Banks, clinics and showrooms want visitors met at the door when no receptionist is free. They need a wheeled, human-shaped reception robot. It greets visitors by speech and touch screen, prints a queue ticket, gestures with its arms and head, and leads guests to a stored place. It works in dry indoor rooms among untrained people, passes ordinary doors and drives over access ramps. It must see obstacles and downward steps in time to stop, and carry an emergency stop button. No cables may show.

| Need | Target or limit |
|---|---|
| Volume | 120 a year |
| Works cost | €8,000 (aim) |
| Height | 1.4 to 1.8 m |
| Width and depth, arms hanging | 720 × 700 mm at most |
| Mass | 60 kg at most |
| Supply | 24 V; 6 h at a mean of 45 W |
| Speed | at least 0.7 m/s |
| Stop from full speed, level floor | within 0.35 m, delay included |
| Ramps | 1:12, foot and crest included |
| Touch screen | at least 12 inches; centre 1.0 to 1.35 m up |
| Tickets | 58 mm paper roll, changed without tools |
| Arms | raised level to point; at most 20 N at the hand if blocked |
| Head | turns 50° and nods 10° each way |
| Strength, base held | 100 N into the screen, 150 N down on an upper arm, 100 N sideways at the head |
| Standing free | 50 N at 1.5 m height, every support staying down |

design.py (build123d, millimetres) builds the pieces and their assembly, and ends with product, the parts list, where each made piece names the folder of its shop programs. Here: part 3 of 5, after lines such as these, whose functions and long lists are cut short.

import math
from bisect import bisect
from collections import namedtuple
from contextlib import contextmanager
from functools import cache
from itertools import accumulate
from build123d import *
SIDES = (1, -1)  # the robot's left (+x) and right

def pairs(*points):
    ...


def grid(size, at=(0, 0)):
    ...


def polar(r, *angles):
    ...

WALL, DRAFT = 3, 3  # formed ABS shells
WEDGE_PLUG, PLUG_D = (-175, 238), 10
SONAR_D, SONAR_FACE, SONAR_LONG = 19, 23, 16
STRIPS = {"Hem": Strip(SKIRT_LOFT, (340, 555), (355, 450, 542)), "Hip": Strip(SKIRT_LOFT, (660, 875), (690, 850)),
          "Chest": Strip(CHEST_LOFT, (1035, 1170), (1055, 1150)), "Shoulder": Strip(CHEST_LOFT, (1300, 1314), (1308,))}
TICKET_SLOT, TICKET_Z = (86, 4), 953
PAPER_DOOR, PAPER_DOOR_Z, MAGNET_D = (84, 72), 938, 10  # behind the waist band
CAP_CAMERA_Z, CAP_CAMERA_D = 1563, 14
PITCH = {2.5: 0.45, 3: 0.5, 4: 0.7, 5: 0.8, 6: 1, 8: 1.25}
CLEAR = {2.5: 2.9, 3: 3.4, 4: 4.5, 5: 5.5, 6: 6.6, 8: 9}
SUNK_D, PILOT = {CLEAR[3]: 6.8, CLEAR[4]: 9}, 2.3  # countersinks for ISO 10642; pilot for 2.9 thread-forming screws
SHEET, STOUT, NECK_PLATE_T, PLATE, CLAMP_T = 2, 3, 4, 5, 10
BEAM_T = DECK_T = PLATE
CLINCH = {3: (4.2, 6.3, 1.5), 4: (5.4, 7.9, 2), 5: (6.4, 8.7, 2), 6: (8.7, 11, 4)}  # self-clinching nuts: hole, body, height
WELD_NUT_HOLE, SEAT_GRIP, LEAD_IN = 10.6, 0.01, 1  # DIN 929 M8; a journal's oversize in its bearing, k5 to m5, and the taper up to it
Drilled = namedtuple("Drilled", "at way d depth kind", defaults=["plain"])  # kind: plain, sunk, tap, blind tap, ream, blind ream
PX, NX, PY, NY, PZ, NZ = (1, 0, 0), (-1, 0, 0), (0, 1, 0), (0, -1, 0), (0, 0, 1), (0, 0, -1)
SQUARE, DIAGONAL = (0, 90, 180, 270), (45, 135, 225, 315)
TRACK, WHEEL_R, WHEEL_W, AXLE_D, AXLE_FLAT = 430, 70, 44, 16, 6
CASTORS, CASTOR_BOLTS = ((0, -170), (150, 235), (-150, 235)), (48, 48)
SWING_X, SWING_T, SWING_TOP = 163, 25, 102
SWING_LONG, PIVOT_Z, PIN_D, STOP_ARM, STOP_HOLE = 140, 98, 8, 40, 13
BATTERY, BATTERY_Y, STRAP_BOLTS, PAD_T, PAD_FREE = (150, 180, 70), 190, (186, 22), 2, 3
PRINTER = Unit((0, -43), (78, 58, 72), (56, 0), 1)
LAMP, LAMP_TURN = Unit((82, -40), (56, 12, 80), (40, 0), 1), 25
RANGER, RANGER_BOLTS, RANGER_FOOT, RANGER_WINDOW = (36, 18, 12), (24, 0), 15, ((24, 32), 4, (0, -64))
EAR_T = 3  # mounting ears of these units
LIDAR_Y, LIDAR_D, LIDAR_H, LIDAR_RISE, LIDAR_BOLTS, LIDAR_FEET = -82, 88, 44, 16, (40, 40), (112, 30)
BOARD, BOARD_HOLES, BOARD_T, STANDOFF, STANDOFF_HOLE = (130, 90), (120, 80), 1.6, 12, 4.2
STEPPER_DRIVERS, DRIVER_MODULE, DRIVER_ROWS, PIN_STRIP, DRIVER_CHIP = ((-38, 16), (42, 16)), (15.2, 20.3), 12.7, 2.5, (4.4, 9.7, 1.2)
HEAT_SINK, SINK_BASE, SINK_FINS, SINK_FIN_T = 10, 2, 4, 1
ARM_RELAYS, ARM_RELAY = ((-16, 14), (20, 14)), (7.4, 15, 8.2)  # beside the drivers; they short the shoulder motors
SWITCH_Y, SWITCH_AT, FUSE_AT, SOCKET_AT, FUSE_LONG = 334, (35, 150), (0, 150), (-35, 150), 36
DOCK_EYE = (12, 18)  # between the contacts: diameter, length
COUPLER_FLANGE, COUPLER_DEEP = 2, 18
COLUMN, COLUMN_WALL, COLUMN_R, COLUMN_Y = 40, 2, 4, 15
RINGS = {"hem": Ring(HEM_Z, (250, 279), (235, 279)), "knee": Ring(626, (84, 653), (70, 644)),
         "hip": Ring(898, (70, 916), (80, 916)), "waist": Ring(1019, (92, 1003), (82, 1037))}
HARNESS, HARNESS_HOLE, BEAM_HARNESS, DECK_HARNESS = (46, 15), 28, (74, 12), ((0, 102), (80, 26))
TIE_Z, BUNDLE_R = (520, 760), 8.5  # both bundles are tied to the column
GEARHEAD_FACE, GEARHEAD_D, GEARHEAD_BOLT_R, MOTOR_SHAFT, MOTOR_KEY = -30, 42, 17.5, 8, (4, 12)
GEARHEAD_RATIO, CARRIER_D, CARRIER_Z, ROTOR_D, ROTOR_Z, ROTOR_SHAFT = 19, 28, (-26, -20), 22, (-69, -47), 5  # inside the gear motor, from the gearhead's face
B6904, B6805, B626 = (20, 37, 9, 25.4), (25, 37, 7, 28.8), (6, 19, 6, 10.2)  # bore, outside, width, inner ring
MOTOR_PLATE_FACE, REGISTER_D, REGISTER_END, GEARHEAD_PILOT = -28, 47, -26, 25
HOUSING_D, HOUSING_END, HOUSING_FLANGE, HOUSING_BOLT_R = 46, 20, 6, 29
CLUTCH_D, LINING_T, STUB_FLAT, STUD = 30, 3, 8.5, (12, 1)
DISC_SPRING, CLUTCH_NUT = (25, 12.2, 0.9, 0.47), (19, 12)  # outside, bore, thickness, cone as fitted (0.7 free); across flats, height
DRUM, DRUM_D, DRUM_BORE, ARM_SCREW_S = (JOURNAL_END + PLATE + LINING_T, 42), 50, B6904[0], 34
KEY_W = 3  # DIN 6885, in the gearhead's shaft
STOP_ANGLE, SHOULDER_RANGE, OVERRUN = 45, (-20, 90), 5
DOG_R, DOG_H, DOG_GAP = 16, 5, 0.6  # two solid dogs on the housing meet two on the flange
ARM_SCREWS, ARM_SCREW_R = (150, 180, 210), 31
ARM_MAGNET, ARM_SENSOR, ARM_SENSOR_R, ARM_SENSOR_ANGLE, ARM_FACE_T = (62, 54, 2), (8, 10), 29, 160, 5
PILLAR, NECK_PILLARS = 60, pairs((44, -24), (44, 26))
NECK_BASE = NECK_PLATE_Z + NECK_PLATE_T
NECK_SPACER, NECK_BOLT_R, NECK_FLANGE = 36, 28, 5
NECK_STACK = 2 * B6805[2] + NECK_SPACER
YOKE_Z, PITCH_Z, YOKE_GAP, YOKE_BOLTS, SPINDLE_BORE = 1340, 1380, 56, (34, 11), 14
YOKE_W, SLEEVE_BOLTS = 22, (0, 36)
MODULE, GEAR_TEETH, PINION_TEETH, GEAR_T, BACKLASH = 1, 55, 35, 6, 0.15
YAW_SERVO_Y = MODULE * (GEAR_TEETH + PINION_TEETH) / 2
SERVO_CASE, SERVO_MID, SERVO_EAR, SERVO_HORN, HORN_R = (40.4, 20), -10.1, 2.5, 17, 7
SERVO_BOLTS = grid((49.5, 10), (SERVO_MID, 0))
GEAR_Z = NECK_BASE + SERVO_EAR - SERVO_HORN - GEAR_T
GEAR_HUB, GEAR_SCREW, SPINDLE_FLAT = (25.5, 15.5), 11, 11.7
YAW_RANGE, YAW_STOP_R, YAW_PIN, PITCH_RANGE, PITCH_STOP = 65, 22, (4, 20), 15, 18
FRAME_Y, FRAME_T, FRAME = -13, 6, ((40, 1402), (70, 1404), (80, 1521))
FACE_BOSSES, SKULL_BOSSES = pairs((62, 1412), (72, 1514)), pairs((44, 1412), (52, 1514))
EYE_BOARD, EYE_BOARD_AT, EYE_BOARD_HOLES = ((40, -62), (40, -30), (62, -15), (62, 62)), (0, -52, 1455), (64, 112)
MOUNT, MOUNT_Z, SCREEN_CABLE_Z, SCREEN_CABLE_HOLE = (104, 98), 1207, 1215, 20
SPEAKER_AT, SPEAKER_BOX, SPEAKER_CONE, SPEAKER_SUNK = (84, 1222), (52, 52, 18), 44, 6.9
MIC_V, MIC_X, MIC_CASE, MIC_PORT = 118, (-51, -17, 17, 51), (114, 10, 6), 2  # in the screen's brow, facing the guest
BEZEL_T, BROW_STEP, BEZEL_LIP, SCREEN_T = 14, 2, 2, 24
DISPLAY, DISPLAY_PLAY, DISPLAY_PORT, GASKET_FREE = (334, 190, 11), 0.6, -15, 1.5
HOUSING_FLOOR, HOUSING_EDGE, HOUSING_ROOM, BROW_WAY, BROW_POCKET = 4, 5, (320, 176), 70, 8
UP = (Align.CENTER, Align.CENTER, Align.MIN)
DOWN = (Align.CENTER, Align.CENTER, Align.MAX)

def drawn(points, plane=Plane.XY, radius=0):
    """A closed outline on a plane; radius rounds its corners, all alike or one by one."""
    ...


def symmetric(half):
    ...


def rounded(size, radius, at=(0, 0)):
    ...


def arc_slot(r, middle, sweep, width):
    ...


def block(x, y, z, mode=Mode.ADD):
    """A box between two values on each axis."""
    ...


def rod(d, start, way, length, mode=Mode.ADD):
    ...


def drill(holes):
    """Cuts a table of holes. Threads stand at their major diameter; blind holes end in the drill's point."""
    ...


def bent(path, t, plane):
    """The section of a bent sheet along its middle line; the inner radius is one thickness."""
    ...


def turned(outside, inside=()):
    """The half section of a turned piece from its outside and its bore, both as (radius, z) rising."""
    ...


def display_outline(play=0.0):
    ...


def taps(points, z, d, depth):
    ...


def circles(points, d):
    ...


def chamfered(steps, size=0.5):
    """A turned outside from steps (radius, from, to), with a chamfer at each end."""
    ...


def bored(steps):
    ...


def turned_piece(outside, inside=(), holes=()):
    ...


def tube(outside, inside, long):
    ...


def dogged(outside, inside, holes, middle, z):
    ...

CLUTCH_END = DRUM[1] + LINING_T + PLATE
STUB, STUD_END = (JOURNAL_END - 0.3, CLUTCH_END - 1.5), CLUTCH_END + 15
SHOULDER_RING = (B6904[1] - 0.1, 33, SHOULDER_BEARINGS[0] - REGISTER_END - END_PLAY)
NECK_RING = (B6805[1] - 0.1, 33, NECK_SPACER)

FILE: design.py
def make_shoulder_spacer():
    return tube(*SHOULDER_RING)


FLANGE_START = HOUSING_END + DOG_GAP
FLANGE = chamfered([(DRUM_D / 2, FLANGE_START, DRUM[1])])
FLANGE_BORE = bored([(DOG_R, FLANGE_START, DRUM[0]), (DRUM_BORE / 2, DRUM[0] + 0.5, DRUM[1])])
FLANGE_BORE.insert(3, (DRUM_BORE / 2 + 0.5, DRUM[0]))
FLANGE_HOLES = [Drilled((x, y, ARM_SCREW_S), (-x, -y, 0), 4, 10, "blind tap") for x, y in polar(DRUM_D / 2, *ARM_SCREWS)]


def make_arm_flange():
    return dogged(FLANGE, FLANGE_BORE, FLANGE_HOLES, 0, FLANGE_START)


def make_clutch_plate():
    with BuildSketch() as hole:
        Circle(DRUM_BORE / 2 + 0.1)
        split(bisect_by=Plane.YZ.offset(STUB_FLAT + 0.1), keep=Keep.BOTTOM)
    with BuildPart() as plate:
        with BuildSketch():
            Circle(CLUTCH_D / 2)
            add(hole.sketch, mode=Mode.SUBTRACT)
        extrude(amount=PLATE)
    return plate.part


# ---------------------------------------------------------------- neck and head frame

YAW_SERVO_SCREWS = [(x, YAW_SERVO_Y + y) for x, y in SERVO_BOLTS]
NECK_PLATE_HOLES = taps(polar(NECK_BOLT_R, *DIAGONAL) + YAW_SERVO_SCREWS, NECK_PLATE_T, 3, NECK_PLATE_T)


def make_neck_plate():
    with BuildPart() as plate:
        with BuildSketch():
            add(drawn(symmetric(((52, -33), (52, 62))), radius=7))
            circles([(0, 0)], NECK_RING[1])
            circles(NECK_PILLARS, CLEAR[5])
            add(arc_slot(YAW_STOP_R, 270, 2 * (YAW_RANGE + OVERRUN), YAW_PIN[0] + 1), mode=Mode.SUBTRACT)
            with Locations((SERVO_MID, YAW_SERVO_Y)):
                RectangleRounded(SERVO_CASE[0] + 0.6, SERVO_CASE[1] + 0.6, 1, mode=Mode.SUBTRACT)
        extrude(amount=NECK_PLATE_T)
        drill(NECK_PLATE_HOLES)
    return plate.part


NECK_HOUSING = chamfered([(NECK_BOLT_R + 4, 0, NECK_FLANGE), (22, NECK_FLANGE, NECK_STACK + 2)])
NECK_HOUSING_BORE = bored([(B6805[1] / 2, 0, NECK_STACK + 0.1), (NECK_RING[1] / 2, NECK_STACK + 0.1, NECK_STACK + 2)])  # 37 H7 for two 6805
NECK_HOUSING_HOLES = [Drilled((*p, 0), PZ, CLEAR[3], NECK_FLANGE) for p in polar(NECK_BOLT_R, *DIAGONAL)]


def make_neck_housing():
    return turned_piece(NECK_HOUSING, NECK_HOUSING_BORE, NECK_HOUSING_HOLES)


def make_neck_spacer():
    return tube(*NECK_RING)


SPINDLE_LONG, SPINDLE_JOURNAL = YOKE_Z - GEAR_Z, NECK_BASE + NECK_STACK - GEAR_Z
# Only the upper bearing is pressed on, against the shoulder; the lower one and the gear slide on a smaller step
SPINDLE = chamfered([(B6805[0] / 2 - 0.015, 0, SPINDLE_JOURNAL - B6805[2] - LEAD_IN), ((B6805[0] + SEAT_GRIP) / 2, SPINDLE_JOURNAL - B6805[2], SPINDLE_JOURNAL),
                     (14.25, SPINDLE_JOURNAL, SPINDLE_LONG - 8), (23, SPINDLE_LONG - 8, SPINDLE_LONG)])
SPINDLE_HOLLOW = [(SPINDLE_BORE / 2, 0), (SPINDLE_BORE / 2, SPINDLE_LONG)]
SPINDLE_HOLES = taps(grid(YOKE_BOLTS) + grid(SLEEVE_BOLTS), SPINDLE_LONG, 3, 8)
FLAT_W = 8


def make_neck_spindle():
    with BuildPart() as spindle:
        revolve(turned(SPINDLE, SPINDLE_HOLLOW), Axis.Z)
        block((SPINDLE_FLAT, 20), (-10, 10), (GEAR_SCREW - FLAT_W / 2, GEAR_SCREW + FLAT_W / 2), Mode.SUBTRACT)
        drill(SPINDLE_HOLES)
    return spindle.part


def involute(teeth):
    """A spur gear's outline, 20 degrees, with a tooth on +x."""
    pitch = MODULE * teeth / 2
    base, root = pitch * math.cos(math.radians(20)), pitch - 1.25 * MODULE

    def half_angle(r):
        roll = [math.tan(a) - a for a in (math.radians(20), math.acos(min(base / r, 1)))]
        return math.degrees((math.pi * MODULE / 2 - BACKLASH) / (2 * pitch) + roll[0] - roll[1])

    radii = (root, pitch, pitch + MODULE + 0.05)
    with BuildSketch() as outline:
        with BuildLine():
            flanks = [[polar(r, 360 * k / teeth + way * half_angle(r))[0] for r in radii[::-way]] for k in range(teeth) for way in (-1, 1)]
            for flank, following in zip(flanks, flanks[1:] + flanks[:1]):
                ThreePointArc(*flank)
                Line(flank[-1], following[0])
        make_face()
    return outline.sketch


GEAR_H = NECK_BASE - GEAR_Z - 0.05
GEAR_BLANK = [(r, z) for r, low, high in ((MODULE * (GEAR_TEETH / 2 + 1), 0, GEAR_T), (GEAR_HUB[0], GEAR_T, GEAR_HUB[1]), (14.25, GEAR_HUB[1], GEAR_H)) for z in (low, high)]
GEAR_BORE = bored([(B6805[0] / 2, 0, GEAR_H)])
GEAR_HOLES = [Drilled((GEAR_HUB[0], 0, GEAR_SCREW), NX, 4, 14, "tap"), Drilled((0, -YAW_STOP_R, 0), PZ, YAW_PIN[0], GEAR_HUB[1], "ream")]
PINION_BLANK = [(MODULE * (PINION_TEETH / 2 + 1), z) for z in (0, GEAR_T)]
PINION_BORE = [(3, 0), (3, GEAR_T)]
PINION_HOLES = [Drilled((*p, 0), PZ, CLEAR[3], GEAR_T) for p in polar(HORN_R, *DIAGONAL)]


def gear(blank, bore, teeth, holes):
    with BuildPart() as wheel:
        revolve(turned(blank, bore), Axis.Z)
        with BuildSketch():
            Circle(blank[0][0] + 1)
            add(involute(teeth), mode=Mode.SUBTRACT)
        extrude(amount=GEAR_T, dir=PZ, mode=Mode.SUBTRACT)
        drill(holes)
    return wheel.part


def make_yaw_gear():
    return gear(GEAR_BLANK, GEAR_BORE, GEAR_TEETH, GEAR_HOLES)


def make_yaw_pinion():
    return gear(PINION_BLANK, PINION_BORE, PINION_TEETH, PINION_HOLES)


def make_pitch_yoke():
    """The head frame swings in a notch of each leg, whose flanks are its stops."""
    leg, axis, front, back = (YOKE_GAP + STOUT) / 2, PITCH_Z - YOKE_Z, FRAME_Y, FRAME_Y + FRAME_T
    low, high = (FRAME[0][1] - PITCH_Z + rise for rise in (-4, 10))

    def tilted(way, *points):
        return [(p.Y, p.Z + axis) for p in (Vector(0, *point).rotate(Axis.X, way * PITCH_STOP) for point in points)]
    notch = tilted(-1, (back, high), (back, low)) + tilted(1, (front, low), (front, high), (front - 8, high), (front - 8, low - 8))
    top = notch[0][1]
    with BuildPart() as yoke:
        extrude(bent([(-leg, top + 1), (-leg, STOUT / 2), (leg, STOUT / 2), (leg, top + 1)], STOUT, Plane.XZ), 40, both=True)
        outline = drawn([(-YOKE_W / 2, -1), (YOKE_W / 2, -1), (YOKE_W / 2, top), *notch, (-YOKE_W / 2, axis - 12)], Plane.YZ, (0, 0, 3, 2, 2, 2, 2, 3, 5, 5))
        extrude(outline, YOKE_GAP, both=True, mode=Mode.INTERSECT)
        with BuildSketch(Plane((0, 0, axis), PY, PX)):  # to the servo's horn
            with Locations(*polar(HORN_R, *DIAGONAL)):
                Circle(CLEAR[3] / 2)
        extrude(amount=YOKE_GAP, mode=Mode.SUBTRACT)
        with BuildSketch(Plane((0, 0, axis), PY, PX)):  # to the idler pin
            Circle(CLEAR[3] / 2)
        extrude(amount=YOKE_GAP, dir=NX, mode=Mode.SUBTRACT)
        for points, d in ((grid(YOKE_BOLTS), CLEAR[3]), ([(0, 0)], SPINDLE_BORE)):
            with Locations(*points):
                Hole(d / 2)
    return yoke.part


IDLER_COLLAR = 3
IDLER = chamfered([(4.5, 0, IDLER_COLLAR), ((B626[0] + SEAT_GRIP / 2) / 2, IDLER_COLLAR, IDLER_COLLAR + B626[2])], 0.3)
IDLER_HOLES = taps([(0, 0)], IDLER[-1][1], 3, IDLER[-1][1])

def make_idler_pin():
    return turned_piece(IDLER, holes=IDLER_HOLES)


PITCH_SERVO = Plane((YOKE_GAP / 2 - SERVO_HORN, 0, PITCH_Z), NZ, PX)
IDLER_X = IDLER_COLLAR - YOKE_GAP / 2


def make_head_frame():
    ears, middle = PITCH_SERVO.origin.X, PITCH_Z - SERVO_MID
    with BuildPart() as frame:
        with BuildSketch(Plane.XZ.offset(-FRAME_Y)):
            add(drawn(symmetric(FRAME), radius=(0, 6, 6, 6, 6, 0)))
            with Locations((0, 1468)):
                RectangleRounded(116, 68, 10, mode=Mode.SUBTRACT)
        extrude(amount=-FRAME_T)
        block((IDLER_X, ears), (FRAME_Y, -FRAME_Y), (middle - 29, middle + 31))
        block((ears, ears + 14), (FRAME_Y + 2.7, -FRAME_Y), (middle - 29, middle + 28), Mode.SUBTRACT)
        block((ears - 27.2, ears), (-SERVO_CASE[1] / 2 - 0.3, -FRAME_Y), [middle + s * (SERVO_CASE[0] / 2 + 0.3) for s in SIDES], Mode.SUBTRACT)
        rod(B626[1] + 0.2, (IDLER_X, 0, PITCH_Z), PX, B626[2], Mode.SUBTRACT)
        rod(B626[1] - 4, (IDLER_X, 0, PITCH_Z), PX, 10, Mode.SUBTRACT)
        for point in SERVO_BOLTS:
            rod(PILOT, PITCH_SERVO.from_local_coords((*point, 0)), NX, 10, Mode.SUBTRACT)
        for points, d in ((FACE_BOSSES, CLEAR[3]), (SKULL_BOSSES, PILOT)):
            for x, z in points:
                rod(d, (x, FRAME_Y, z), PY, FRAME_T, Mode.SUBTRACT)
    return frame.part


# ---------------------------------------------------------------- circuit boards

CONTROLLER_OUTLINE = symmetric(((BOARD[0] / 2, -BOARD[1] / 2), (BOARD[0] / 2, BOARD[1] / 2)))
BOARD_CORNER, BOARD_HOLE = 3, 3.2


def bare_board(outline, holes):
    with BuildPart() as board:
        with BuildSketch():
            add(drawn(outline, radius=BOARD_CORNER))
            circles(grid(holes), BOARD_HOLE)
        extrude(amount=BOARD_T)
    return board.part


def make_chassis_controller():
    return bare_board(CONTROLLER_OUTLINE, BOARD_HOLES)


def make_body_controller():
    return bare_board(CONTROLLER_OUTLINE, BOARD_HOLES)


def make_eye_light_board():
    return bare_board(symmetric(EYE_BOARD), EYE_BOARD_HOLES)


# ---------------------------------------------------------------- standard parts

HEADS = {"ISO4762": {3: (5.5, 3, 2.5), 4: (7, 4, 3), 5: (8.5, 5, 4), 6: (10, 6, 5), 8: (13, 8, 6)},  # across, high, key
         "ISO7380": {3: (5.7, 1.65, 2), 4: (7.6, 2.2, 2.5), 5: (9.5, 2.75, 3), 6: (10.5, 3.3, 4)},
         "ISO10642": {3: (6.72, 1.86, 2), 4: (8.96, 2.48, 2.5)}, "WAFER": {3: (8, 0.8, 2)}, "ISO4026": {4: (4, 0, 2)}, "TAPPING": {2.9: (5.5, 2.4, 2)}}


def make_screw(standard, d, long):
    across, high, key = HEADS[standard][d]
    r, rim = d / 2, across / 2
    tip = [(0.3, -long), (r, 2.3 - long)] if standard == "TAPPING" else [(0.78 * r, -long), (r, 0.22 * r - long)]
    head = {"ISO4762": [(r, 0), (rim, 0), (rim, 0.9 * high), (0.9 * rim, high)],
            "ISO7380": [(r, 0), (rim, 0), (rim, 0.15 * high), (0.8 * rim, 0.6 * high), (0.5 * rim, high)],
            "TAPPING": [(r, 0), (rim, 0), (rim, 0.55 * high), (0.65 * rim, high)],
            "WAFER": [(r, 0), (rim, 0), (rim, 0.6 * high), (0.9 * rim, high)],
            "ISO10642": [(r, -high), (rim, 0)], "ISO4026": [(r, 0)]}[standard]
    with BuildPart() as screw:
        revolve(turned(tip + head), Axis.Z)
        with BuildSketch(Plane.XY.offset(head[-1][1])):
            if standard == "TAPPING":
                for angle in (0, 90):
                    Rectangle(3, 0.7, rotation=angle)
            else:
                RegularPolygon(key / 2, 6, major_radius=False)
        extrude(amount=-0.55 * key, mode=Mode.SUBTRACT)
    return screw.part


def hexagon(flats, z, high):
    add(Solid.extrude(Face(Wire.make_polygon([(*p, z) for p in polar(flats / math.sqrt(3), *range(0, 360, 60))])), (0, 0, high)))


def make_lock_nut():
    with BuildPart() as nut:
        hexagon(8, 0, 4.7)
        Cylinder(3.7, 6.2, align=UP)
        Hole(2.5)
    return nut.part


def make_pillar(long):
    with BuildPart() as pillar:
        hexagon(8, 0, long)
        Cylinder(2.5, 9, align=DOWN)
        rod(5, (0, 0, long), NZ, 12, Mode.SUBTRACT)
    return pillar.part


def make_clinch_nut(d):
    hole, across, high = CLINCH[d]
    with BuildPart() as nut:
        Cylinder(across / 2, high, align=UP)
        Cylinder(hole / 2, 0.9, align=DOWN)
        Hole(d / 2)
    return nut.part


def make_weld_nut():
    with BuildPart() as nut:
        hexagon(14, 0, 6.5)
        Cylinder(5.2, 0.9, align=DOWN)
        Hole(4)
    return nut.part


def make_magnet(high):
    return turned_piece([(MAGNET_D / 2, 0), (MAGNET_D / 2, high)])


def make_insert(d, long):
    with BuildPart() as insert:
        Cylinder((d + 1) / 2, long, align=DOWN)
        Hole(d / 2)
    return insert.part


def make_dowel(d, long):
    return turned_piece(chamfered([(d / 2 + 0.005, 0, long)], 0.3))  # m6


def make_disc_spring():
    outside, inside, t, cone = DISC_SPRING
    with BuildPart() as spring:
        revolve(drawn([(outside / 2, 0), (outside / 2, t), (inside / 2, t + cone), (inside / 2, cone)], Plane.XZ), Axis.Z)
    return spring.part


def make_clutch_nut():
    flats, high = CLUTCH_NUT
    with BuildPart() as nut:
        hexagon(flats, 0, 8)
        Cylinder(flats / 2 - 0.5, high, align=UP)
        Hole(STUD[0] / 2)
    return nut.part


WASHER_T, SPRING_WASHER_T = {3: 0.5, 5: 1}, 0.8


def make_spring_washer():
    with BuildPart() as washer:  # pressed flat
        add(tube(6.2, 3.1, SPRING_WASHER_T))
        block((0, 4), (-0.2, 0.2), (0, SPRING_WASHER_T), Mode.SUBTRACT)
    return washer.part


def make_blanking_plug():
    r = PLUG_D / 2
    return turned_piece([(r - 0.5, -WALL - 3), (r + 0.7, -WALL), (r, -WALL), (r, 0), (r + 2, 0), (r + 1, 1.5)])


def make_bush():
    return turned_piece([(4.7, -9), (5, -8.2), (5, 0), (7.5, 0), (7.5, 1)], [(PIN_D / 2, -9), (PIN_D / 2, 1)])


def make_inner_ring(bore, outside, wide, land):
    return tube(land, bore, wide)


def make_outer_ring(bore, outside, wide, land):
    shoulder_r, seal_r = (outside - land + bore) / 2, land / 2 + 0.05
    return turned_piece(chamfered([(outside / 2, 0, wide)], 0.3), [(shoulder_r, 0), (shoulder_r, 0.3), (seal_r, 0.3), (seal_r, wide - 0.3), (shoulder_r, wide - 0.3), (shoulder_r, wide)])


def make_grommet(t, hole=HARNESS_HOLE):
    r = hole / 2
    return turned_piece([(r, -2), (r + 1, 0), (r, 0), (r, t), (r + 3, t), (r + 2, t + 2)], [(r - 2, -2), (r - 2, t + 2)])


def make_neck_grommet():
    r = SPINDLE_BORE / 2
    return turned_piece([(r - 0.5, -12), (r, -10), (r, 0), (r + 2.5, 0), (r + 2.5, 2)], [(r - 1.5, -12), (r - 1.5, 0.5), (r, 2)])


def make_edge_strip():
    with BuildPart() as strip:
        for grow, low, high, mode in ((0, 0, DECK_T, Mode.ADD), (1, -1.2, 0, Mode.ADD), (1.5, DECK_T, DECK_T + 1.2, Mode.ADD), (-2, -2, DECK_T + 2, Mode.SUBTRACT)):
            with BuildSketch(Plane.XY.offset(low)):
                RectangleRounded(*(size + 2 * grow for size in DECK_HARNESS[1]), 6 + grow)
            extrude(amount=high - low, mode=mode)
    return strip.part


def make_cable_tie():
    half, reach = COLUMN / 2, COLUMN / 2 + 2 * BUNDLE_R
    loop = drawn(symmetric(((half, -half), (reach, -5), (reach, 5), (half, half))), radius=4)
    with BuildPart() as tie:
        with BuildSketch():
            offset(loop, 1.3)
            with Locations((0, half + 3.5)):
                Rectangle(8, 6)
            add(loop, mode=Mode.SUBTRACT)
        extrude(amount=2.4, both=True)
    return tie.part


# ---------------------------------------------------------------- bought units

AXLE_END, HUB_R = SWING_X - SWING_T / 2 - 1.5 - TRACK / 2, 56


def make_hub_motor_stator():
    with BuildPart() as stator:
        revolve(turned(chamfered([(AXLE_D / 2, AXLE_END, -39.5), (10, -39.5, -13), (49, -13, 13), (AXLE_D / 2, 13, 19)])), Axis.Z)
        block((AXLE_FLAT, AXLE_D), (-AXLE_D, AXLE_D), (AXLE_END, -39.5), Mode.SUBTRACT)
    return stator.part


def make_hub_motor_rotor():
    half = WHEEL_W / 2
    with BuildPart() as rotor:
        revolve(turned(chamfered([(HUB_R, -half, half)], 2)), Axis.Z)
        revolve(turned([(r, z) for r, low, high in ((10.05, -half, -13.1), (49.5, -13.1, 13.1), (AXLE_D / 2 + 0.05, 13.1, 19.5)) for z in (low, high)]), Axis.Z, mode=Mode.SUBTRACT)
    return rotor.part


def make_tyre():
    half = WHEEL_W / 2 - 2
    with BuildPart() as tyre:
        revolve(drawn([(HUB_R, -half), (WHEEL_R, -half), (WHEEL_R, half), (HUB_R, half)], Plane.XZ, (0, 11, 11, 0)), Axis.Z)
    return tyre.part


MOTOR_SOCKET = (GEARHEAD_D / 2 - 2, 0, -86)
ROTOR_TAIL, MOTOR_GAP = -82, 0.2  # the rotor's shaft ends under the encoder


def make_shoulder_motor():
    """Gearhead, 42 mm stepper and encoder cap, from the gearhead's face backward."""
    with BuildPart() as motor:
        Cylinder(GEARHEAD_D / 2 - 0.02, 38, align=DOWN)
        Cylinder(GEARHEAD_PILOT / 2 - 0.015, 2, align=UP)
        for z, size, long in ((-38, GEARHEAD_D, 40), (-78, GEARHEAD_D - 2, 16)):
            with BuildSketch(Plane.XY.offset(z)) as square:
                Rectangle(size, size)
                chamfer(square.vertices(), 4)
            extrude(amount=-long)
        with Locations(MOTOR_SOCKET):
            Box(4, 22, 7, align=(Align.MIN, Align.CENTER, Align.CENTER), mode=Mode.SUBTRACT)
        for d, (low, high) in ((MOTOR_SHAFT + 0.1, (CARRIER_Z[1], 2)), (CARRIER_D + 2 * MOTOR_GAP, CARRIER_Z),
                               (ROTOR_SHAFT + 0.1, (ROTOR_TAIL, CARRIER_Z[0])), (ROTOR_D + 2 * MOTOR_GAP, ROTOR_Z)):
            rod(d, (0, 0, low - MOTOR_GAP), PZ, high - low + 2 * MOTOR_GAP, Mode.SUBTRACT)
        for point in polar(GEARHEAD_BOLT_R, *SQUARE):
            rod(4, (*point, 0), NZ, 9, Mode.SUBTRACT)
    return motor.part


def make_shoulder_motor_rotor():
    """Its shaft carries the gearhead's first sun wheel."""
    return turned_piece(chamfered([(ROTOR_SHAFT / 2, ROTOR_TAIL, ROTOR_Z[0]), (ROTOR_D / 2, *ROTOR_Z), (ROTOR_SHAFT / 2, ROTOR_Z[1], CARRIER_Z[0] - MOTOR_GAP)]))


def make_shoulder_motor_output():
    with BuildPart() as output:
        revolve(turned(chamfered([(CARRIER_D / 2, *CARRIER_Z), (MOTOR_SHAFT / 2 - 0.015, CARRIER_Z[1], 18)])), Axis.Z)
        block((0, MOTOR_SHAFT / 2 + 1.2), (-KEY_W / 2, KEY_W / 2), MOTOR_KEY)
    return output.part


SERVO_SOCKET = (SERVO_MID, SERVO_CASE[1] / 2, -20)


def make_servo_case():
    with BuildPart() as case:
        for z, long, high in ((-26.7, SERVO_CASE[0], 36.7), (0, 54.5, SERVO_EAR)):
            with BuildSketch(Plane.XY.offset(z)):
                with Locations((SERVO_MID, 0)):
                    RectangleRounded(long, SERVO_CASE[1], 1)
            extrude(amount=high)
        rod(13, (0, 0, 10), PZ, 2.8)
        rod(6, (0, 0, 13), NZ, 8, Mode.SUBTRACT)
        with Locations(*SERVO_BOLTS):
            Hole(CLEAR[3] / 2)
        with Locations(SERVO_SOCKET):
            Box(10, 2, 4, mode=Mode.SUBTRACT)
    return case.part


def make_servo_output():
    """The 25-tooth output with its round aluminium horn."""
    with BuildPart() as output:
        revolve(turned([(2.95, 5.1), (2.95, 13), (10, 13), (10, SERVO_HORN)]), Axis.Z)
        with Locations(*polar(HORN_R, *DIAGONAL)):
            Hole(1.5)
    return output.part


def socket_row(unit):
    """Where a unit's sockets stand on its top, along its longer side."""
    long, wide, high = unit.case
    steps = [max(long, wide) * ((k + 0.5) / unit.sockets - 0.5) for k in range(unit.sockets)]
    return [(step, 0, high) if long >= wide else (0, step, high) for step in steps]


def sockets(points):
    """Keyed shrouds."""
    with Locations(*points):
        Box(10, 10, 3, align=UP)
        Box(8, 8, 3, align=UP, mode=Mode.SUBTRACT)
        Box(2, 6, 3, align=(Align.CENTER, Align.MIN, Align.MIN), mode=Mode.SUBTRACT)


def make_unit(unit, fins=False):
    long, wide, high = unit.case
    with BuildPart() as case:
        with BuildSketch():
            RectangleRounded(unit.bolts[0] + 12, unit.bolts[1] + 12, 4)
            circles(grid(unit.bolts), CLEAR[4])
        extrude(amount=EAR_T)
        with BuildSketch():
            RectangleRounded(long, wide, 2)
        extrude(amount=high)
        if fins:
            with Locations(*((0, side * y, high) for y in range(10, int(wide / 2) - 3, 6) for side in SIDES)):
                Box(long, 3, 10, mode=Mode.SUBTRACT)
        sockets(socket_row(unit))
    return case.part


def make_tapped_unit(unit):
    """A case that is screwed on from below."""
    with BuildPart() as case:
        extrude(rounded(unit.case[:2], 2), unit.case[2])
        for point in grid(unit.bolts):
            rod(4, (*point, 0), PZ, 8, Mode.SUBTRACT)
        sockets(socket_row(unit))
    return case.part


def make_ticket_printer():
    mouth, front = TICKET_Z - RINGS["hip"].z - SHEET, -PRINTER.case[1] / 2
    with BuildPart() as printer:
        add(make_tapped_unit(PRINTER))
        block((-35, 35), (front - 13, front), (mouth - 5, mouth + 5))
        block((-31, 31), (front - 13, front), (mouth - 1, mouth + 1), Mode.SUBTRACT)
    return printer.part


BATTERY_SOCKETS = {name: Plane((x, BATTERY[1] / 2, z), PX, PY)  # they face the hatch
                   for name, x, z in (("motors", -52, 40), ("minus", -52, 56), ("logic", -25, 34), ("charge", 54, 44))}


def make_battery():
    with BuildPart() as battery:
        Box(*BATTERY, align=UP)
        fillet(battery.edges(), 4)
        sockets(BATTERY_SOCKETS.values())
    return battery.part


COMPUTER_SOCKETS = {"supply": (-44, -36), "network": (44, -36), "printer": (0, -36), "speaker 1": (48, 36), "speaker 2": (-48, 36),
                    "display": (0, 36), "camera": (13, 36)}


def make_interaction_computer():
    with BuildPart() as computer:
        add(bare_board(CONTROLLER_OUTLINE, BOARD_HOLES))
        Box(50, 40, 16, align=UP)
        with Locations(*((x, 0, 16) for x in range(-20, 21, 5))):
            Box(2.5, 40, 20, mode=Mode.SUBTRACT)
        sockets([(*p, BOARD_T) for p in COMPUTER_SOCKETS.values()])
    return computer.part


def make_stepper_driver():
    with BuildPart() as driver:
        with GridLocations(DRIVER_ROWS, 0, 2, 1):
            Box(PIN_STRIP, DRIVER_MODULE[1], PIN_STRIP, align=UP)
        with Locations((0, 0, PIN_STRIP)):
            Box(*DRIVER_MODULE, BOARD_T, align=UP)
        with Locations((0, 0, PIN_STRIP + BOARD_T)):
            Box(*DRIVER_CHIP, align=UP)
    return driver.part


def make_heat_sink():
    """Its fins stand upright, under the vents of the chest's back."""
    pitch = (HEAT_SINK - SINK_FIN_T) / (SINK_FINS - 1)
    with BuildPart() as sink:
        Box(HEAT_SINK, HEAT_SINK, HEAT_SINK, align=UP)
        with Locations((0, 0, SINK_BASE)), GridLocations(pitch, 0, SINK_FINS - 1, 1):
            Box(pitch - SINK_FIN_T, HEAT_SINK, HEAT_SINK, align=UP, mode=Mode.SUBTRACT)
    return sink.part


def make_arm_relay():
    with BuildPart() as relay:
        extrude(rounded(ARM_RELAY[:2], 0.5), ARM_RELAY[2])
    return relay.part


def make_lidar():
    r = LIDAR_D / 2
    with BuildPart() as lidar:
        revolve(turned(chamfered([(r, 0, 14), (r - 2, 14, 15), (r - 0.5, 15, LIDAR_H)], 1.5)), Axis.Z)
        for side in SIDES:
            rod(11, (side * 13, -r, 28), PY, 5, Mode.SUBTRACT)
        for point in grid(LIDAR_BOLTS):
            rod(3, (*point, 0), PZ, 8, Mode.SUBTRACT)
        Box(10, 5, 2, mode=Mode.SUBTRACT)
    return lidar.part


def make_ultrasonic_sensor():
    r, rim = SONAR_D / 2 - 0.1, SONAR_FACE / 2
    return turned_piece([(r - 1, -SONAR_LONG), (r, 1 - SONAR_LONG), (r, 0), (rim, 0), (rim - 0.8, 1.2), (8, 1.2), (7.6, 0.4)])


def make_floor_ranger():
    with BuildPart() as ranger:
        extrude(rounded(RANGER[:2], 3), RANGER[2])
        for side in SIDES:
            rod(8, (side * 5, 0, RANGER[2]), NZ, 1, Mode.SUBTRACT)
        for point in grid(RANGER_BOLTS):
            rod(3, (*point, 0), PZ, 8, Mode.SUBTRACT)
    return ranger.part


def make_dock_receiver():
    r, long = DOCK_EYE[0] / 2, DOCK_EYE[1]
    return turned_piece([(r - 1, -long), (r, 1 - long), (r, 0), (r + 2, 0), (r + 1, 1.5)])


def make_arm_angle_sensor():
    return turned_piece(chamfered([(ARM_SENSOR[0] / 2, -ARM_SENSOR[1], 0)]))


SOCKET_END, PLUG_END = 5, -3  # of a connector, in pitches from where its halves meet


def connector_block(kind, x, inset=0.0, mode=Mode.ADD):
    half, high = (kind.ways + 1) * kind.pitch / 4 - inset, 2.5 * kind.pitch
    block(x, (-half, half), (inset, high - inset), mode)
    return high


def make_connector_socket(kind):
    with BuildPart() as socket:
        high = connector_block(kind, (0, SOCKET_END * kind.pitch))
        connector_block(kind, (0, 2 * kind.pitch), 0.9, Mode.SUBTRACT)
        extrude(drawn([(1, high), (4, high), (4, high + 1)], Plane.XZ), 2, both=True)  # the latch's catch
    return socket.part


def make_connector_plug(kind):
    with BuildPart() as plug:
        high = connector_block(kind, (PLUG_END * kind.pitch, 0))
        connector_block(kind, (0, 2 * kind.pitch - 0.2), 1)
        latch = ((-5, 0), (-3, 0), (-3, 1.2), (4.1, 1.2), (4.1, 0.2), (6, 1.2), (6, 2.2), (-5, 2.2))
        extrude(drawn([(x, high + z) for x, z in latch], Plane.XZ), 2, both=True)
    return plug.part


def make_screen_coupler():
    r = SCREEN_CABLE_HOLE / 2 - 0.1
    with BuildPart() as coupler:
        revolve(turned([(r - 1, -COUPLER_DEEP), (r - 1, -STOUT - 6), (r + 0.5, -STOUT - 0.1), (r, -STOUT - 0.1), (r, 0), (r + 2, 0), (r + 2, COUPLER_FLANGE)]), Axis.Z)
        for z in (-COUPLER_DEEP, COUPLER_FLANGE):
            with BuildSketch(Plane.XY.offset(z)):
                SlotOverall(8.4, 2.6)  # USB Type-C
            extrude(amount=6.2, both=True, mode=Mode.SUBTRACT)
    return coupler.part


def make_boxed_speaker():
    with BuildPart() as speaker:
        extrude(rounded(SPEAKER_BOX[:2], 12), -SPEAKER_BOX[2])
        revolve(turned([(8, -6), (SPEAKER_CONE / 2 - 3, -2), (SPEAKER_CONE / 2, -2), (SPEAKER_CONE / 2, 0)]), Axis.Z, mode=Mode.SUBTRACT)
    return speaker.part


def make_touch_display():
    with BuildPart() as display:
        extrude(display_outline(), DISPLAY[2])
        block((-100, 100), (-70, DISPLAY_PORT), (-4, 0))  # its controller
    return display.part


def make_brow_unit(width):
    with BuildPart() as unit:
        for size, high in (((width + 11, 14), BROW_POCKET - 0.1), ((width - 0.4, 7.6), BEZEL_T - BROW_STEP - 0.4)):
            with BuildSketch():
                RectangleRounded(*size, 3.4)
            extrude(amount=high)
    return unit.part


def make_head_camera():
    with BuildPart() as camera:
        Box(20, 20, 6, align=DOWN)
        revolve(turned([(CAP_CAMERA_D / 2, 0), (CAP_CAMERA_D / 2, 14.5), (4.5, 14.5), (3, 13)]), Axis.Z)
    return camera.part


def make_microphone_array():
    with BuildPart() as array:
        extrude(rounded(MIC_CASE[:2], 3), -MIC_CASE[2])
        for x in MIC_X:
            rod(MIC_PORT, (x, 0, 0), NZ, 1, Mode.SUBTRACT)
    return array.part


def make_fuse_holder():
    with BuildPart() as holder:
        revolve(turned([(5.3, -FUSE_LONG), (5.3, -12), (6, -12), (6, 0), (8.5, 0), (8.5, 2), (7, 2), (6.5, 11)]), Axis.Z)
        with Locations(*pairs((3, 0, -FUSE_LONG))):
            Box(0.8, 6.3, 8, align=DOWN)
    return holder.part


def make_fuse_holder_nut():
    with BuildPart() as nut:
        hexagon(16, -SHEET - 4, 4)
        Hole(6)
    return nut.part


def make_main_switch():
    with BuildPart() as switch:
        revolve(turned([(10.5, -17), (10.5, -8), (11.9, -SHEET - 0.1), (11.4, -SHEET - 0.1), (11.4, 0), (13, 0), (12, 2.2)]), Axis.Z)
        with Locations(Location((0, 0, 2), (10, 0, 0))):
            Cylinder(9.6, 4)
        with Locations(*pairs((3.5, 0, -17))):
            Box(0.8, 6.3, 8, align=DOWN)
    return switch.part


# ---------------------------------------------------------------- units drawn from their data sheets

SWIVEL_D = 50  # wheel diameter
SWIVEL_W = 20  # tread width
SWIVEL_H = 70  # total height, floor to plate top
SWIVEL_PL = 60  # plate length
SWIVEL_PW = 60  # plate width
SWIVEL_PT = 2  # plate thickness
SWIVEL_HOLE = 6.2  # bolt hole
SWIVEL_OFF = 23  # axle behind the swivel axis
SWIVEL_HUB = 25  # hub length, between the fork's legs
SWIVEL_AXLE = 6  # axle bolt
SWIVEL_T = 2  # fork sheet thickness
SWIVEL_RACE = 40  # diameter of the swivel bearing
SWIVEL_RH = 8  # height of the swivel bearing


def make_swivel_plate():
    with BuildPart() as plate:
        with Locations((0, 0, -SWIVEL_PT / 2)):
            Box(SWIVEL_PL, SWIVEL_PW, SWIVEL_PT)
        fillet(plate.edges().filter_by(Axis.Z), 2.5 * SWIVEL_PT)
        with GridLocations(*CASTOR_BOLTS, 2, 2):
            Hole(SWIVEL_HOLE / 2)
        with Locations((0, 0, -SWIVEL_PT)):  # upper ball race
            Cone(0.36 * SWIVEL_RACE, 0.46 * SWIVEL_RACE, 0.45 * SWIVEL_RH, rotation=(180, 0, 0), align=(Align.CENTER, Align.CENTER, Align.MIN))
        floor = SWIVEL_PT + SWIVEL_RH + SWIVEL_T
        with Locations((0, 0, -floor / 2 - 0.2)):  # king pin, riveted under the fork
            Cylinder(SWIVEL_AXLE / 2 + 1, floor + 0.4 - SWIVEL_PT)
        with Locations((0, 0, -floor - 0.2)):
            Cone(0.8 * SWIVEL_AXLE + 1, 0.6 * SWIVEL_AXLE, 0.3 * SWIVEL_AXLE, rotation=(180, 0, 0), align=(Align.CENTER, Align.CENTER, Align.MIN))
        Cylinder(0.8 * SWIVEL_AXLE, SWIVEL_PT, mode=Mode.SUBTRACT)  # the pin's head lies sunk in the plate
    return plate.part


def make_swivel_fork():
    top, axle = -SWIVEL_PT - SWIVEL_RH, SWIVEL_D / 2 - SWIVEL_H
    with BuildPart() as fork:
        with BuildSketch(Plane.YZ):  # bent sheet: a crown and two legs
            with Locations((0, top - SWIVEL_H)):
                RectangleRounded(SWIVEL_HUB + 2 * SWIVEL_T, 2 * SWIVEL_H, 2.5 * SWIVEL_T)
                RectangleRounded(SWIVEL_HUB, 2 * SWIVEL_H - 2 * SWIVEL_T, 1.5 * SWIVEL_T, mode=Mode.SUBTRACT)
        extrude(amount=2 * SWIVEL_D, both=True)
        with BuildSketch(Plane.XZ):  # outline from the side
            with Locations((-SWIVEL_OFF, axle)):
                Circle(1.3 * SWIVEL_AXLE)
            with Locations((0, top - SWIVEL_RH / 2)):
                Rectangle(SWIVEL_RACE, SWIVEL_RH)
            make_hull()
        extrude(amount=SWIVEL_D, both=True, mode=Mode.INTERSECT)
        with Locations((0, 0, top)):  # lower ball race
            Cone(SWIVEL_RACE / 2, 0.46 * SWIVEL_RACE, 0.5 * SWIVEL_RH, align=(Align.CENTER, Align.CENTER, Align.MIN))
        with Locations((0, 0, top)):
            Cylinder(SWIVEL_AXLE / 2 + 1.1, 3 * SWIVEL_RH, mode=Mode.SUBTRACT)
        with Locations(Location((-SWIVEL_OFF, 0, axle), (90, 0, 0))):
            Cylinder(SWIVEL_AXLE / 2, SWIVEL_HUB + 2 * SWIVEL_T + 1.6 * SWIVEL_AXLE)
        for side in (-1, 1):  # bolt head and nut
            with BuildSketch(Plane((-SWIVEL_OFF, side * (SWIVEL_HUB / 2 + SWIVEL_T), axle), (1, 0, 0), (0, side, 0))):
                RegularPolygon(0.8 * SWIVEL_AXLE, 6, major_radius=False)
            extrude(amount=0.65 * SWIVEL_AXLE)
    return fork.part


def make_swivel_wheel():
    with BuildPart() as wheel:
        with Locations(Location((-SWIVEL_OFF, 0, SWIVEL_D / 2 - SWIVEL_H), (90, 0, 0))):
            Cylinder(SWIVEL_D / 2, SWIVEL_W)
        fillet(wheel.edges().filter_by(GeomType.CIRCLE), 0.16 * SWIVEL_W)
        for side in (-1, 1):
            with Locations(Location((-SWIVEL_OFF, side * SWIVEL_W / 2, SWIVEL_D / 2 - SWIVEL_H), (90, 0, 0))):
                Cylinder(0.38 * SWIVEL_D, 0.06 * SWIVEL_W, mode=Mode.SUBTRACT)  # the rim lies in from the tread
                Cylinder(0.33 * SWIVEL_D, 0.6 * SWIVEL_W, mode=Mode.SUBTRACT)
        with Locations(Location((-SWIVEL_OFF, 0, SWIVEL_D / 2 - SWIVEL_H), (90, 0, 0))):
            Cylinder(0.9 * SWIVEL_AXLE + 2, SWIVEL_HUB - 0.4)
            Cylinder(SWIVEL_AXLE / 2 + 0.1, 2 * SWIVEL_HUB, mode=Mode.SUBTRACT)
    return wheel.part


CIRCLIP_T = 0.8  # ring thickness
CIRCLIP_LUG = 3.2  # height of the lugs, across the ring
CIRCLIP_B = 1.5  # ring's width opposite the gap
CIRCLIP_HOLE = 1.2  # plier holes
CIRCLIP_WIDE = 2.4  # width of a lug, along the ring
CIRCLIP_GROOVE = 7.6  # groove diameter
CIRCLIP_GAP = 1.8  # gap between the lugs, fitted


def make_circlip_ring():
    inner = CIRCLIP_GROOVE / 2  # it sits on the groove's floor
    across = CIRCLIP_GAP / 2 + CIRCLIP_WIDE / 2  # from the middle to a plier hole
    with BuildPart() as ring:
        with BuildSketch() as flat:
            with Locations((0, 0.2 * CIRCLIP_B)):
                Circle(inner + 0.8 * CIRCLIP_B)  # off centre: the ring thins towards its lugs
            with Locations((-across, -0.6 * inner), (across, -0.6 * inner)):
                Rectangle(CIRCLIP_WIDE, inner + CIRCLIP_LUG, align=(Align.CENTER, Align.MAX))
            Circle(inner + CIRCLIP_LUG, mode=Mode.INTERSECT)
            Circle(inner, mode=Mode.SUBTRACT)
            Rectangle(CIRCLIP_GAP, inner + 2 * CIRCLIP_LUG, align=(Align.CENTER, Align.MAX), mode=Mode.SUBTRACT)
            fillet(flat.vertices(), 0.15 * CIRCLIP_B)
            down = math.sqrt((inner + CIRCLIP_LUG - CIRCLIP_HOLE) ** 2 - across**2)
            with Locations((-across, -down), (across, -down)):
                Circle(CIRCLIP_HOLE / 2, mode=Mode.SUBTRACT)  # for the pliers
        extrude(amount=CIRCLIP_T)
    return ring.part


ESTOP_D = 22  # threaded body in the hole
ESTOP_COLLAR = 29.5  # collar diameter
ESTOP_COLLAR_H = 11  # collar height
ESTOP_HEAD = 40  # mushroom head diameter
ESTOP_HEAD_H = 19  # head height
ESTOP_RISE = 39  # head's top above the panel, without a key
ESTOP_TRAVEL = 5  # travel to the latch
ESTOP_MAX_PANEL = 5  # thickest panel
ESTOP_NUT = 29  # fixing ring diameter
ESTOP_NUT_H = 6  # fixing ring height
ESTOP_DEEP = 47  # depth behind the panel's front, without solder tabs
ESTOP_BLOCK_W = 10  # width of one contact block
ESTOP_BLOCK_L = 38  # length of the contact blocks
ESTOP_BLOCKS = 2  # contact blocks side by side
ESTOP_SCREW = 5.5  # head of a terminal screw, turned from behind


def make_estop_body():
    with BuildPart() as body:
        Cylinder(ESTOP_COLLAR / 2, ESTOP_COLLAR_H, align=(Align.CENTER, Align.CENTER, Align.MIN))
        fillet(body.edges().group_by(Axis.Z)[-1], 1.2)
        Cylinder(ESTOP_D / 2, ESTOP_MAX_PANEL + ESTOP_NUT_H + 2, rotation=(180, 0, 0), align=(Align.CENTER, Align.CENTER, Align.MIN))
        with Locations((0, 0, ESTOP_COLLAR_H)):
            Cylinder(0.41 * ESTOP_D + 0.15, 2 * ESTOP_TRAVEL + 2, mode=Mode.SUBTRACT)  # the head's stem slides here
    return body.part


def make_estop_head():
    with BuildPart() as head:
        with Locations((0, 0, ESTOP_RISE - ESTOP_HEAD_H / 2)):
            Cylinder(ESTOP_HEAD / 2, ESTOP_HEAD_H)
        fillet(head.edges().group_by(Axis.Z)[-1], 0.5 * ESTOP_HEAD_H)
        fillet(head.edges().group_by(Axis.Z)[0], 1.5)
        with Locations((0, 0, ESTOP_COLLAR_H - 0.8)):
            Cylinder(0.41 * ESTOP_D, ESTOP_RISE - ESTOP_COLLAR_H - 2, align=(Align.CENTER, Align.CENTER, Align.MIN))
        with BuildSketch(Plane.XY.offset(ESTOP_RISE)):  # arrows that show the way to turn
            for a in (0, 120, 240):
                SlotArc(CenterArc((0, 0), 0.19 * ESTOP_HEAD, a, 60), 0.035 * ESTOP_HEAD)
                with Locations(Location((0.19 * ESTOP_HEAD * math.cos(math.radians(a)), 0.19 * ESTOP_HEAD * math.sin(math.radians(a)), 0), (0, 0, a + 30))):
                    RegularPolygon(0.07 * ESTOP_HEAD, 3)
        extrude(amount=-0.7, mode=Mode.SUBTRACT)
    return head.part


def make_estop_nut():
    with BuildPart() as nut:
        with Locations((0, 0, -SHEET - ESTOP_NUT_H / 2)):
            Cylinder(ESTOP_NUT / 2, ESTOP_NUT_H)
            with PolarLocations(ESTOP_NUT / 2, 12):
                Cylinder(0.05 * ESTOP_NUT, ESTOP_NUT_H, mode=Mode.SUBTRACT)
            Cylinder(ESTOP_D / 2, ESTOP_NUT_H, mode=Mode.SUBTRACT)
    return nut.part


def make_estop_contacts():
    top = -ESTOP_MAX_PANEL - ESTOP_NUT_H - 2
    with BuildPart() as contacts:
        with Locations((0, 0, top - 3)):
            Box(ESTOP_COLLAR, ESTOP_COLLAR, 6)  # coupling on the body's end
        fillet(contacts.edges().filter_by(Axis.Z), 2)
        with Locations((0, 0, (top - 6 - ESTOP_DEEP) / 2)):
            with GridLocations(ESTOP_BLOCK_W, 0, ESTOP_BLOCKS, 1):
                Box(ESTOP_BLOCK_W - 0.3, ESTOP_BLOCK_L, ESTOP_DEEP + top - 6)
        with GridLocations(ESTOP_BLOCK_W, ESTOP_BLOCK_L, ESTOP_BLOCKS, 2):
            with Locations((0, 0, 8 - ESTOP_DEEP)):
                Box(4.5, 12, 4.5, mode=Mode.SUBTRACT)  # the wire goes in at the block's end
        with GridLocations(ESTOP_BLOCK_W, ESTOP_BLOCK_L - 10, ESTOP_BLOCKS, 2):
            with Locations((0, 0, -ESTOP_DEEP)):
                Cylinder(ESTOP_SCREW / 2 + 0.5, 6, mode=Mode.SUBTRACT)
            with Locations((0, 0, 2.2 - ESTOP_DEEP)):
                Cylinder(ESTOP_SCREW / 2, 2.4)  # terminal screw, sunk
            with Locations((0, 0, 1 - ESTOP_DEEP)):
                Box(ESTOP_SCREW, 1, 1.6, mode=Mode.SUBTRACT)
    return contacts.part


GX_RING = 2  # pins on the circle
GX_PC = 7.6  # pins' circle
GX_PIND = 2  # pin diameter
GX_THREAD = 16  # thread, pitch 1 mm
GX_FRONT = 11.5  # from the panel's back to the front end
GX_FLANGE = 19  # flange diameter
GX_FT = 2.5  # flange thickness
GX_REAR = 16  # diameter behind the flange
GX_BACK = 7.5  # from the panel's back to the insert's end
GX_CUP = 4.5  # length of the solder cups
GX_L = 23.5  # length overall
GX_INSIDE = 13.2  # bore for the plug
GX_NUT = 18  # nut across flats
GX_NUTT = 2  # nut thickness


def make_gx_shell():
    with BuildPart() as shell:
        with BuildSketch(Plane.XY.offset(-GX_BACK)):
            Circle(GX_REAR / 2)
        extrude(amount=GX_BACK)
        with BuildSketch(Plane.XY.offset(-GX_FT)):
            Circle(GX_FLANGE / 2)
        extrude(amount=GX_FT)
        with BuildSketch():
            Circle(GX_THREAD / 2)
        extrude(amount=GX_FRONT)
        chamfer(shell.faces().sort_by(Axis.Z)[-1].edges(), 0.4)
        Cylinder(GX_INSIDE / 2, 3 * GX_L, mode=Mode.SUBTRACT)
        with Locations((0, GX_INSIDE / 2, 0)):  # the slot for the plug's key
            Box(2.2, 1.2, GX_FRONT + 1, align=(Align.CENTER, Align.CENTER, Align.MIN), mode=Mode.SUBTRACT)
    return shell.part


def make_gx_insert():
    with BuildPart() as insert:
        with Locations((0, 0, -GX_BACK)):
            Cylinder(GX_INSIDE / 2 - 0.03, GX_BACK + 1, align=(Align.CENTER, Align.CENTER, Align.MIN))
        with PolarLocations(GX_PC / 2, GX_RING, start_angle=90 + 180 / GX_RING):
            Cylinder(GX_PIND / 2 + 0.03, 3 * GX_L, mode=Mode.SUBTRACT)
    return insert.part


def make_gx_pins():
    with BuildPart() as pins:
        with BuildSketch(Plane.XY.offset(-GX_BACK - GX_CUP)) as ends:
            with PolarLocations(GX_PC / 2, GX_RING, start_angle=90 + 180 / GX_RING):
                Circle(GX_PIND / 2)
        extrude(amount=GX_L - 2)
        chamfer(pins.faces().group_by(Axis.Z)[-1].edges(), 0.2 * GX_PIND)
        with BuildSketch(Plane.XY.offset(-GX_BACK - GX_CUP)):  # hollow ends for the solder
            with PolarLocations(GX_PC / 2, GX_RING, start_angle=90 + 180 / GX_RING):
                Circle(0.32 * GX_PIND)
        extrude(amount=GX_CUP - 0.5, mode=Mode.SUBTRACT)
    return pins.part


def make_gx_nut():
    with BuildPart() as nut:
        with BuildSketch(Plane.XY.offset(2)):
            RegularPolygon(GX_NUT / 2, 6, major_radius=False)
            Circle(GX_THREAD / 2 + 0.04, mode=Mode.SUBTRACT)
        extrude(amount=GX_NUTT)
    return nut.part


Lug = namedtuple("Lug", "hole palm t reach tube bore barrel")  # a crimped ring terminal; reach: from the hole to the barrel's end
GROUND_LUG, CONTACT_LUG = Lug(4.3, 8, 1.6, 14, 4.2, 2.6, 7), Lug(3.2, 7, 0.8, 11, 3.2, 1.6, 5)


def make_lug(size):
    mouth = size.reach - size.barrel
    with BuildPart() as lug:
        with BuildSketch():
            Circle(size.palm / 2)
            with Locations((size.palm / 4, 0)):
                Rectangle(size.palm / 2 + 0.2, size.palm)
            Circle(size.hole / 2, mode=Mode.SUBTRACT)
        extrude(amount=size.t)
        with BuildSketch(Plane.YZ.offset(size.palm / 2)):  # the flat palm opens into the tube
            with Locations((0, size.t / 2)):
                RectangleRounded(size.palm, size.t, 0.2 * size.t)
        with BuildSketch(Plane.YZ.offset(mouth)):
            with Locations((0, size.tube / 2)):
                RectangleRounded(size.tube, size.tube, size.tube / 2 - 0.02)  # as good as round
        loft()
        rod(size.tube, (mouth, 0, size.tube / 2), PX, size.barrel)
        rod(size.bore, (mouth, 0, size.tube / 2), PX, size.barrel, Mode.SUBTRACT)
        rod(0.6 * size.bore, (mouth + 1.3, 0, size.tube / 2), PZ, size.tube, Mode.SUBTRACT)  # to see that the wire is home
    return lug.part


# ---------------------------------------------------------------- list of pieces

WHITE, BLUE, BLACK = "#f4f6f8 paint", "#1a56ad paint", "black paint"
STEEL, ALLOY, SOFT_ALLOY, BRIGHT_BAR = "mild steel S235", "aluminium 6061-T6", "aluminium 5052-H32", "free-cutting steel 11SMnPb30"

MADE = {
    ("ABS", WHITE): ["Base cover", "Base front", "Hatch", "Skirt front", "Skirt back", "Chest front", "Chest back", "Left shoulder collar", "Right shoulder collar",
                     "Left upper arm", "Right upper arm", "Forearm", "Left hand", "Right hand", "Face shell", "Rear head shell", "Ear disc", "Neck sleeve",
                     "Screen bezel", "Screen housing", "Screen mount"],
    ("ABS", BLUE): ["Rim", "Waist band front", "Waist band back", "Chest trim front", "Chest trim back", "Chevron", "Knee trim back", "Left elbow band", "Right elbow band"],
    ("ABS", "#1f6fcf paint"): ["Cap", "Cap top"],
    ("ABS", "white plastic"): [f"{name} seam strip" for name in STRIPS] + ["Left base strip", "Right base strip", "Base tongue"],
    ("PETG", "black plastic"): ["Head frame"],
    ("resin", "#9fd8f5 plastic"): ["Left eye lens", "Right eye lens"],
    ("resin", "#101828 plastic"): ["Pupil"],
    ("resin", "#d0507c plastic"): ["Mouth lens"],
    ("resin", "#d9d77a plastic"): ["Left light guide", "Right light guide"],
    (STEEL, BLACK): ["Chassis plate", "Column", "Column foot", "Column head", "Knee bracket", "Hip bracket", "Waist bracket", "Battery tray", "Battery strap", "Anti roll bar"],
    (STEEL, "zinc steel"): ["Deck", "Axle clamp", "Lidar bracket", "Hatch bracket", "Battery stop", "Shoulder beam", "Screen bracket", "Stop bracket", "Neck plate", "Pitch yoke",
                            "Ranger bracket", "Screen cradle", "Clutch plate", "Chest stay"],
    (SOFT_ALLOY, WHITE): ["Hem plate"],
    (SOFT_ALLOY, "aluminium"): ["Board panel", "Power tray"],
    (ALLOY, "aluminium"): ["Pivot fork", "Swing arm", "Motor plate", "Shoulder housing", "Shoulder spacer", "Arm flange", "Neck housing", "Neck spacer", "Neck spindle", "Yaw gear",
                           "Cover post"],
    (BRIGHT_BAR, "zinc steel"): ["Deck post", "Idler pin"],
    ("steel C45", "blackened steel"): ["Pivot pin", "Yaw pinion"],
    ("alloy steel 42CrMo4", "blackened steel"): ["Shoulder shaft"],
    ("acetal (POM)", "white plastic"): ["Spring seat"],
    ("spring steel", "blackened steel"): ["Suspension spring"],
    ("brass C260", "nickel"): ["Dock contact"],
    ("foam", "black foam"): ["Screen gasket", "Battery pad", "Microphone gasket", "Speaker gasket", "Lidar seal"],
    ("FR4", "green"): ["Chassis controller", "Body controller", "Eye light board"],
}
PIECES = {name: {"folder": name.lower().replace(" ", "_"), "material": material, "finish": finish} for (material, finish), names in MADE.items() for name in names}


def thread(d, start, end, male=False, pitch=None):
    return {"male": male, "d": d, "pitch": pitch or PITCH[d], "from": start, "to": end}


def buy(piece, name, material, finish, grams, threads=None, **more):
    PIECES[piece] = {"bought": name, "material": material, "finish": finish, "grams": grams} | ({"threads": threads} if threads else {}) | more


HUB_MOTOR = "brushless hub motor 5.5 inch, 24 V 100 W, 3 N m rated, 8 N m peak, with sealed ball bearings and encoder"
GEARMOTOR = "stepper gear motor 42 mm, 24 V 1.5 A, 0.45 N m, planetary gearbox 19:1, 5 N m rated, 10 N m momentary, keyed shaft, with magnetic encoder"
SERVO = "brushless bus servo 24 V, RS-485, steel gears 350:1, 2 N m rated, 6 N m stall, with magnetic encoder"
CASTOR = "swivel castor, top plate 60 x 60, 50 x 20 rubber, 40 kg"
STOP_BUTTON = "emergency stop button 22 mm, 40 mm head, twist release, 2 NC"
FUSE_HOLDER = "panel fuse holder M12, 6.3 x 32, with 20 A fuse, 32 V"
GX16 = "GX aviation connector, 16 mm panel socket, 2 pins, 125 V, 7 A"
buy("Hub motor stator", HUB_MOTOR, "steel", "zinc steel", 1150)
buy("Hub motor rotor", HUB_MOTOR, "aluminium", BLACK, 800)
buy("Tyre", HUB_MOTOR, "rubber", "black rubber", 250)
buy("Shoulder motor", GEARMOTOR, "steel", "blackened steel", 486, [thread(4, (*p, 0), (*p, -9)) for p in polar(GEARHEAD_BOLT_R, *SQUARE)])
buy("Shoulder motor rotor", GEARMOTOR, "steel", "steel", 70)
buy("Shoulder motor output", GEARMOTOR, "steel", "steel", 45)
buy("Servo case", SERVO, "aluminium", BLACK, 80)
buy("Servo output", SERVO, "aluminium", "aluminium", 5, [thread(3, (*p, SERVO_HORN), (*p, 13)) for p in polar(HORN_R, *DIAGONAL)])
buy("Castor plate", CASTOR, "zinc steel", "zinc steel", 86)
buy("Castor fork", CASTOR, "zinc steel", "zinc steel", 93)
buy("Castor wheel", CASTOR, "rubber", "dark grey rubber", 33)
buy("Battery", "lithium battery pack 24 V 15 Ah, 35 A, with protection board, thermistor and charge port", "PVC", "blue plastic", 2500)
buy("Wheel driver", "dual hub motor servo driver 24 V, 2 x 15 A, RS-485, with quick-stop and enable inputs and ready output", "aluminium", BLACK, 430)
buy("Regulator", "buck-boost DC-DC converter 18 to 36 V in, 24 V out, 10 A", "aluminium", "aluminium", 290)
buy("Converter", "DC-DC converter 24 V to 12 V, 8 A", "aluminium", "aluminium", 170)
buy("Motor relay", "power relay module, 24 V coil, 40 A DC contact with mirror contact", "PA6", "black plastic", 70)
buy("Precharge resistor", "aluminium-housed resistor 47 ohm, 25 W", "aluminium", "brass", 14)
buy("Brake relay", "relay module, 24 V coil, four normally closed contacts of 16 A", "PA6", "black plastic", 90)
buy("Safety relay", "two-channel safety relay 24 V 2 W, with feedback loop, instant contacts and contacts delayed by 1 s", "PA6", "yellow plastic", 180)
buy("Fuse holder", FUSE_HOLDER, "PA6", "black plastic", 12, [thread(12, (0, 0, -12), (0, 0, 0), True, 1)])
buy("Fuse holder nut", FUSE_HOLDER, "PA6", "black plastic", 1, [thread(12, (0, 0, -6), (0, 0, -2), False, 1)])
buy("Fuse block", "blade fuse block with negative bus, 32 V, three feeds, seven ways: 30, 15, 7.5, 7.5, 3, 3 and 1 A", "PA6", "grey plastic", 180)
buy("Charge guard", "dual-input ideal diode module 60 V 10 A, with resettable 5 A fuse and status output", "PA6", "black plastic", 30)
buy("Drop sensor", "infrared drop sensor 5 V", "ABS", "black plastic", 8)
buy("Floor ranger", "time-of-flight distance switch 5 V 0.35 W, 2 degree beam, 2 m", "ABS", "black plastic", 9, [thread(3, (*p, 0), (*p, 8)) for p in grid(RANGER_BOLTS)])
buy("Dock receiver", "infrared docking receiver 5 V, 38 kHz, left and right field", "PC", "black plastic", 4)
buy("Navigation computer", "fanless navigation computer 12 V 6 W, with six-axis inertial sensor", "aluminium", "dark grey paint", 320)
buy("Interaction computer", "single-board computer 12 V 7 W, four cores 1.8 GHz, 2 GB, with heat sink and audio amplifier", "FR4", "green", 130)
buy("Stepper driver", "DRV8825 driver module 15.2 x 20.3 on pin strips, 8.2 to 45 V, 2.2 A a coil when cooled", "FR4", "green", 3)
buy("Heat sink", "finned heat sink 10 x 10 x 10, with thermal adhesive tape", "aluminium", BLACK, 1.4)
buy("Arm relay", "signal relay 15 x 7.4 x 8.2, 12 V coil, two changeover contacts of 2 A", "PA6", "black plastic", 2)
buy("Ticket printer", "kiosk thermal printer, 58 mm paper, 12 V", "ABS", "black plastic", 280, [thread(4, (*p, 0), (*p, 8)) for p in grid(PRINTER.bolts)])
buy("Waist lamp", "LED backlight panel 24 V 1 W", "PC", "white plastic", 40, [thread(4, (*p, 0), (*p, 8)) for p in grid(LAMP.bolts)])
buy("Lidar", "lidar scanner 5 V 2 W, 18 m", "ABS", "black plastic", 210, [thread(3, (*p, 0), (*p, 8)) for p in grid(LIDAR_BOLTS)])
buy("Ultrasonic sensor", "flush ultrasonic sensor 40 kHz, 5 V, 1.5 m, trigger and echo on one wire", "ABS", "#dfe3e8 plastic", 7)
buy("Ultrasonic receiver", "flush ultrasonic receiving head 40 kHz, plugs into its sensor", "ABS", "#dfe3e8 plastic", 5)
buy("Touch display", "capacitive touch display 13.3 inch, 1920 x 1080, 12 V 7 W, with USB hub", "glass", "#26323f plastic", 720)
buy("Screen camera", "USB camera module 2 megapixel, 5 V", "PC", "black plastic", 9)
buy("Presence sensor", "infrared presence sensor 5 V", "PC", "black plastic", 3)
buy("Head camera", "USB wide-angle camera 2 megapixel, 5 V", "PC", "black plastic", 9)
buy("Microphone array", "linear array of four microphones, USB 5 V", "ABS", "black plastic", 20)
buy("Boxed speaker", "loudspeaker in a sealed box 52 x 52 x 18, 4 ohm, 5 W", "ABS", "black plastic", 48)
buy("Emergency stop body", STOP_BUTTON, "PA6", "yellow plastic", 14, [thread(22, (0, 0, -13), (0, 0, -0.5), True, 1.5)])
buy("Emergency stop head", STOP_BUTTON, "PA6", "red plastic", 14)
buy("Emergency stop nut", STOP_BUTTON, "PA6", "grey plastic", 4, [thread(22, (0, 0, -8), (0, 0, -2), False, 1.5)])
buy("Emergency stop contacts", STOP_BUTTON, "PA6", "grey plastic", 28)
buy("Main switch", "round rocker switch, hole 23, on-off, 20 A 24 V DC", "PA6", "black plastic", 9)
buy("Charging socket", GX16, "zinc alloy", "nickel", 9.6, [thread(16, (0, 0, 0), (0, 0, GX_FRONT), True, 1)])
buy("Socket insert", GX16, "phenolic", "black plastic", 1.2)
buy("Socket pins", GX16, "brass, silver plated", "brass", 0.9)
buy("Socket nut", GX16, "brass", "nickel", 1.4, [thread(16, (0, 0, 2), (0, 0, 4), False, 1)])
buy("Bush", "flanged plain bush 8 x 10 x 10, flange 15, plastic", "filled pa6 with solid lubricant", "dark grey plastic", 0.55)
buy("Circlip", "shaft circlip DIN 471 8 x 0.8, groove 7.6 x 0.9", "spring steel", "blackened steel", 0.24, flexible=True)
for ring, grams in (("inner", 13), ("outer", 24)):
    buy(f"Shoulder bearing {ring} ring", "sealed ball bearing 6904-2RS, 20 x 37 x 9, 3.7 kN static", "bearing steel", "steel", grams)
buy("Clutch lining", "friction washer 30 x 20.2 x 3, organic lining", "phenolic", "dark grey plastic", 2)
buy("Disc spring", "disc spring DIN 2093 B 25, 25 x 12.2 x 0.9, free height 1.6", "spring steel", "blackened steel", 2.6)
buy("Clutch nut", "self-locking nut DIN 985 M12 x 1", "zinc steel", "zinc steel", 17, [thread(STUD[0], (0, 0, 0), (0, 0, CLUTCH_NUT[1]), False, STUD[1])])
PIECES["Shoulder shaft"]["threads"] = [thread(STUD[0], (0, 0, CLUTCH_END), (0, 0, STUD_END), True, STUD[1])]
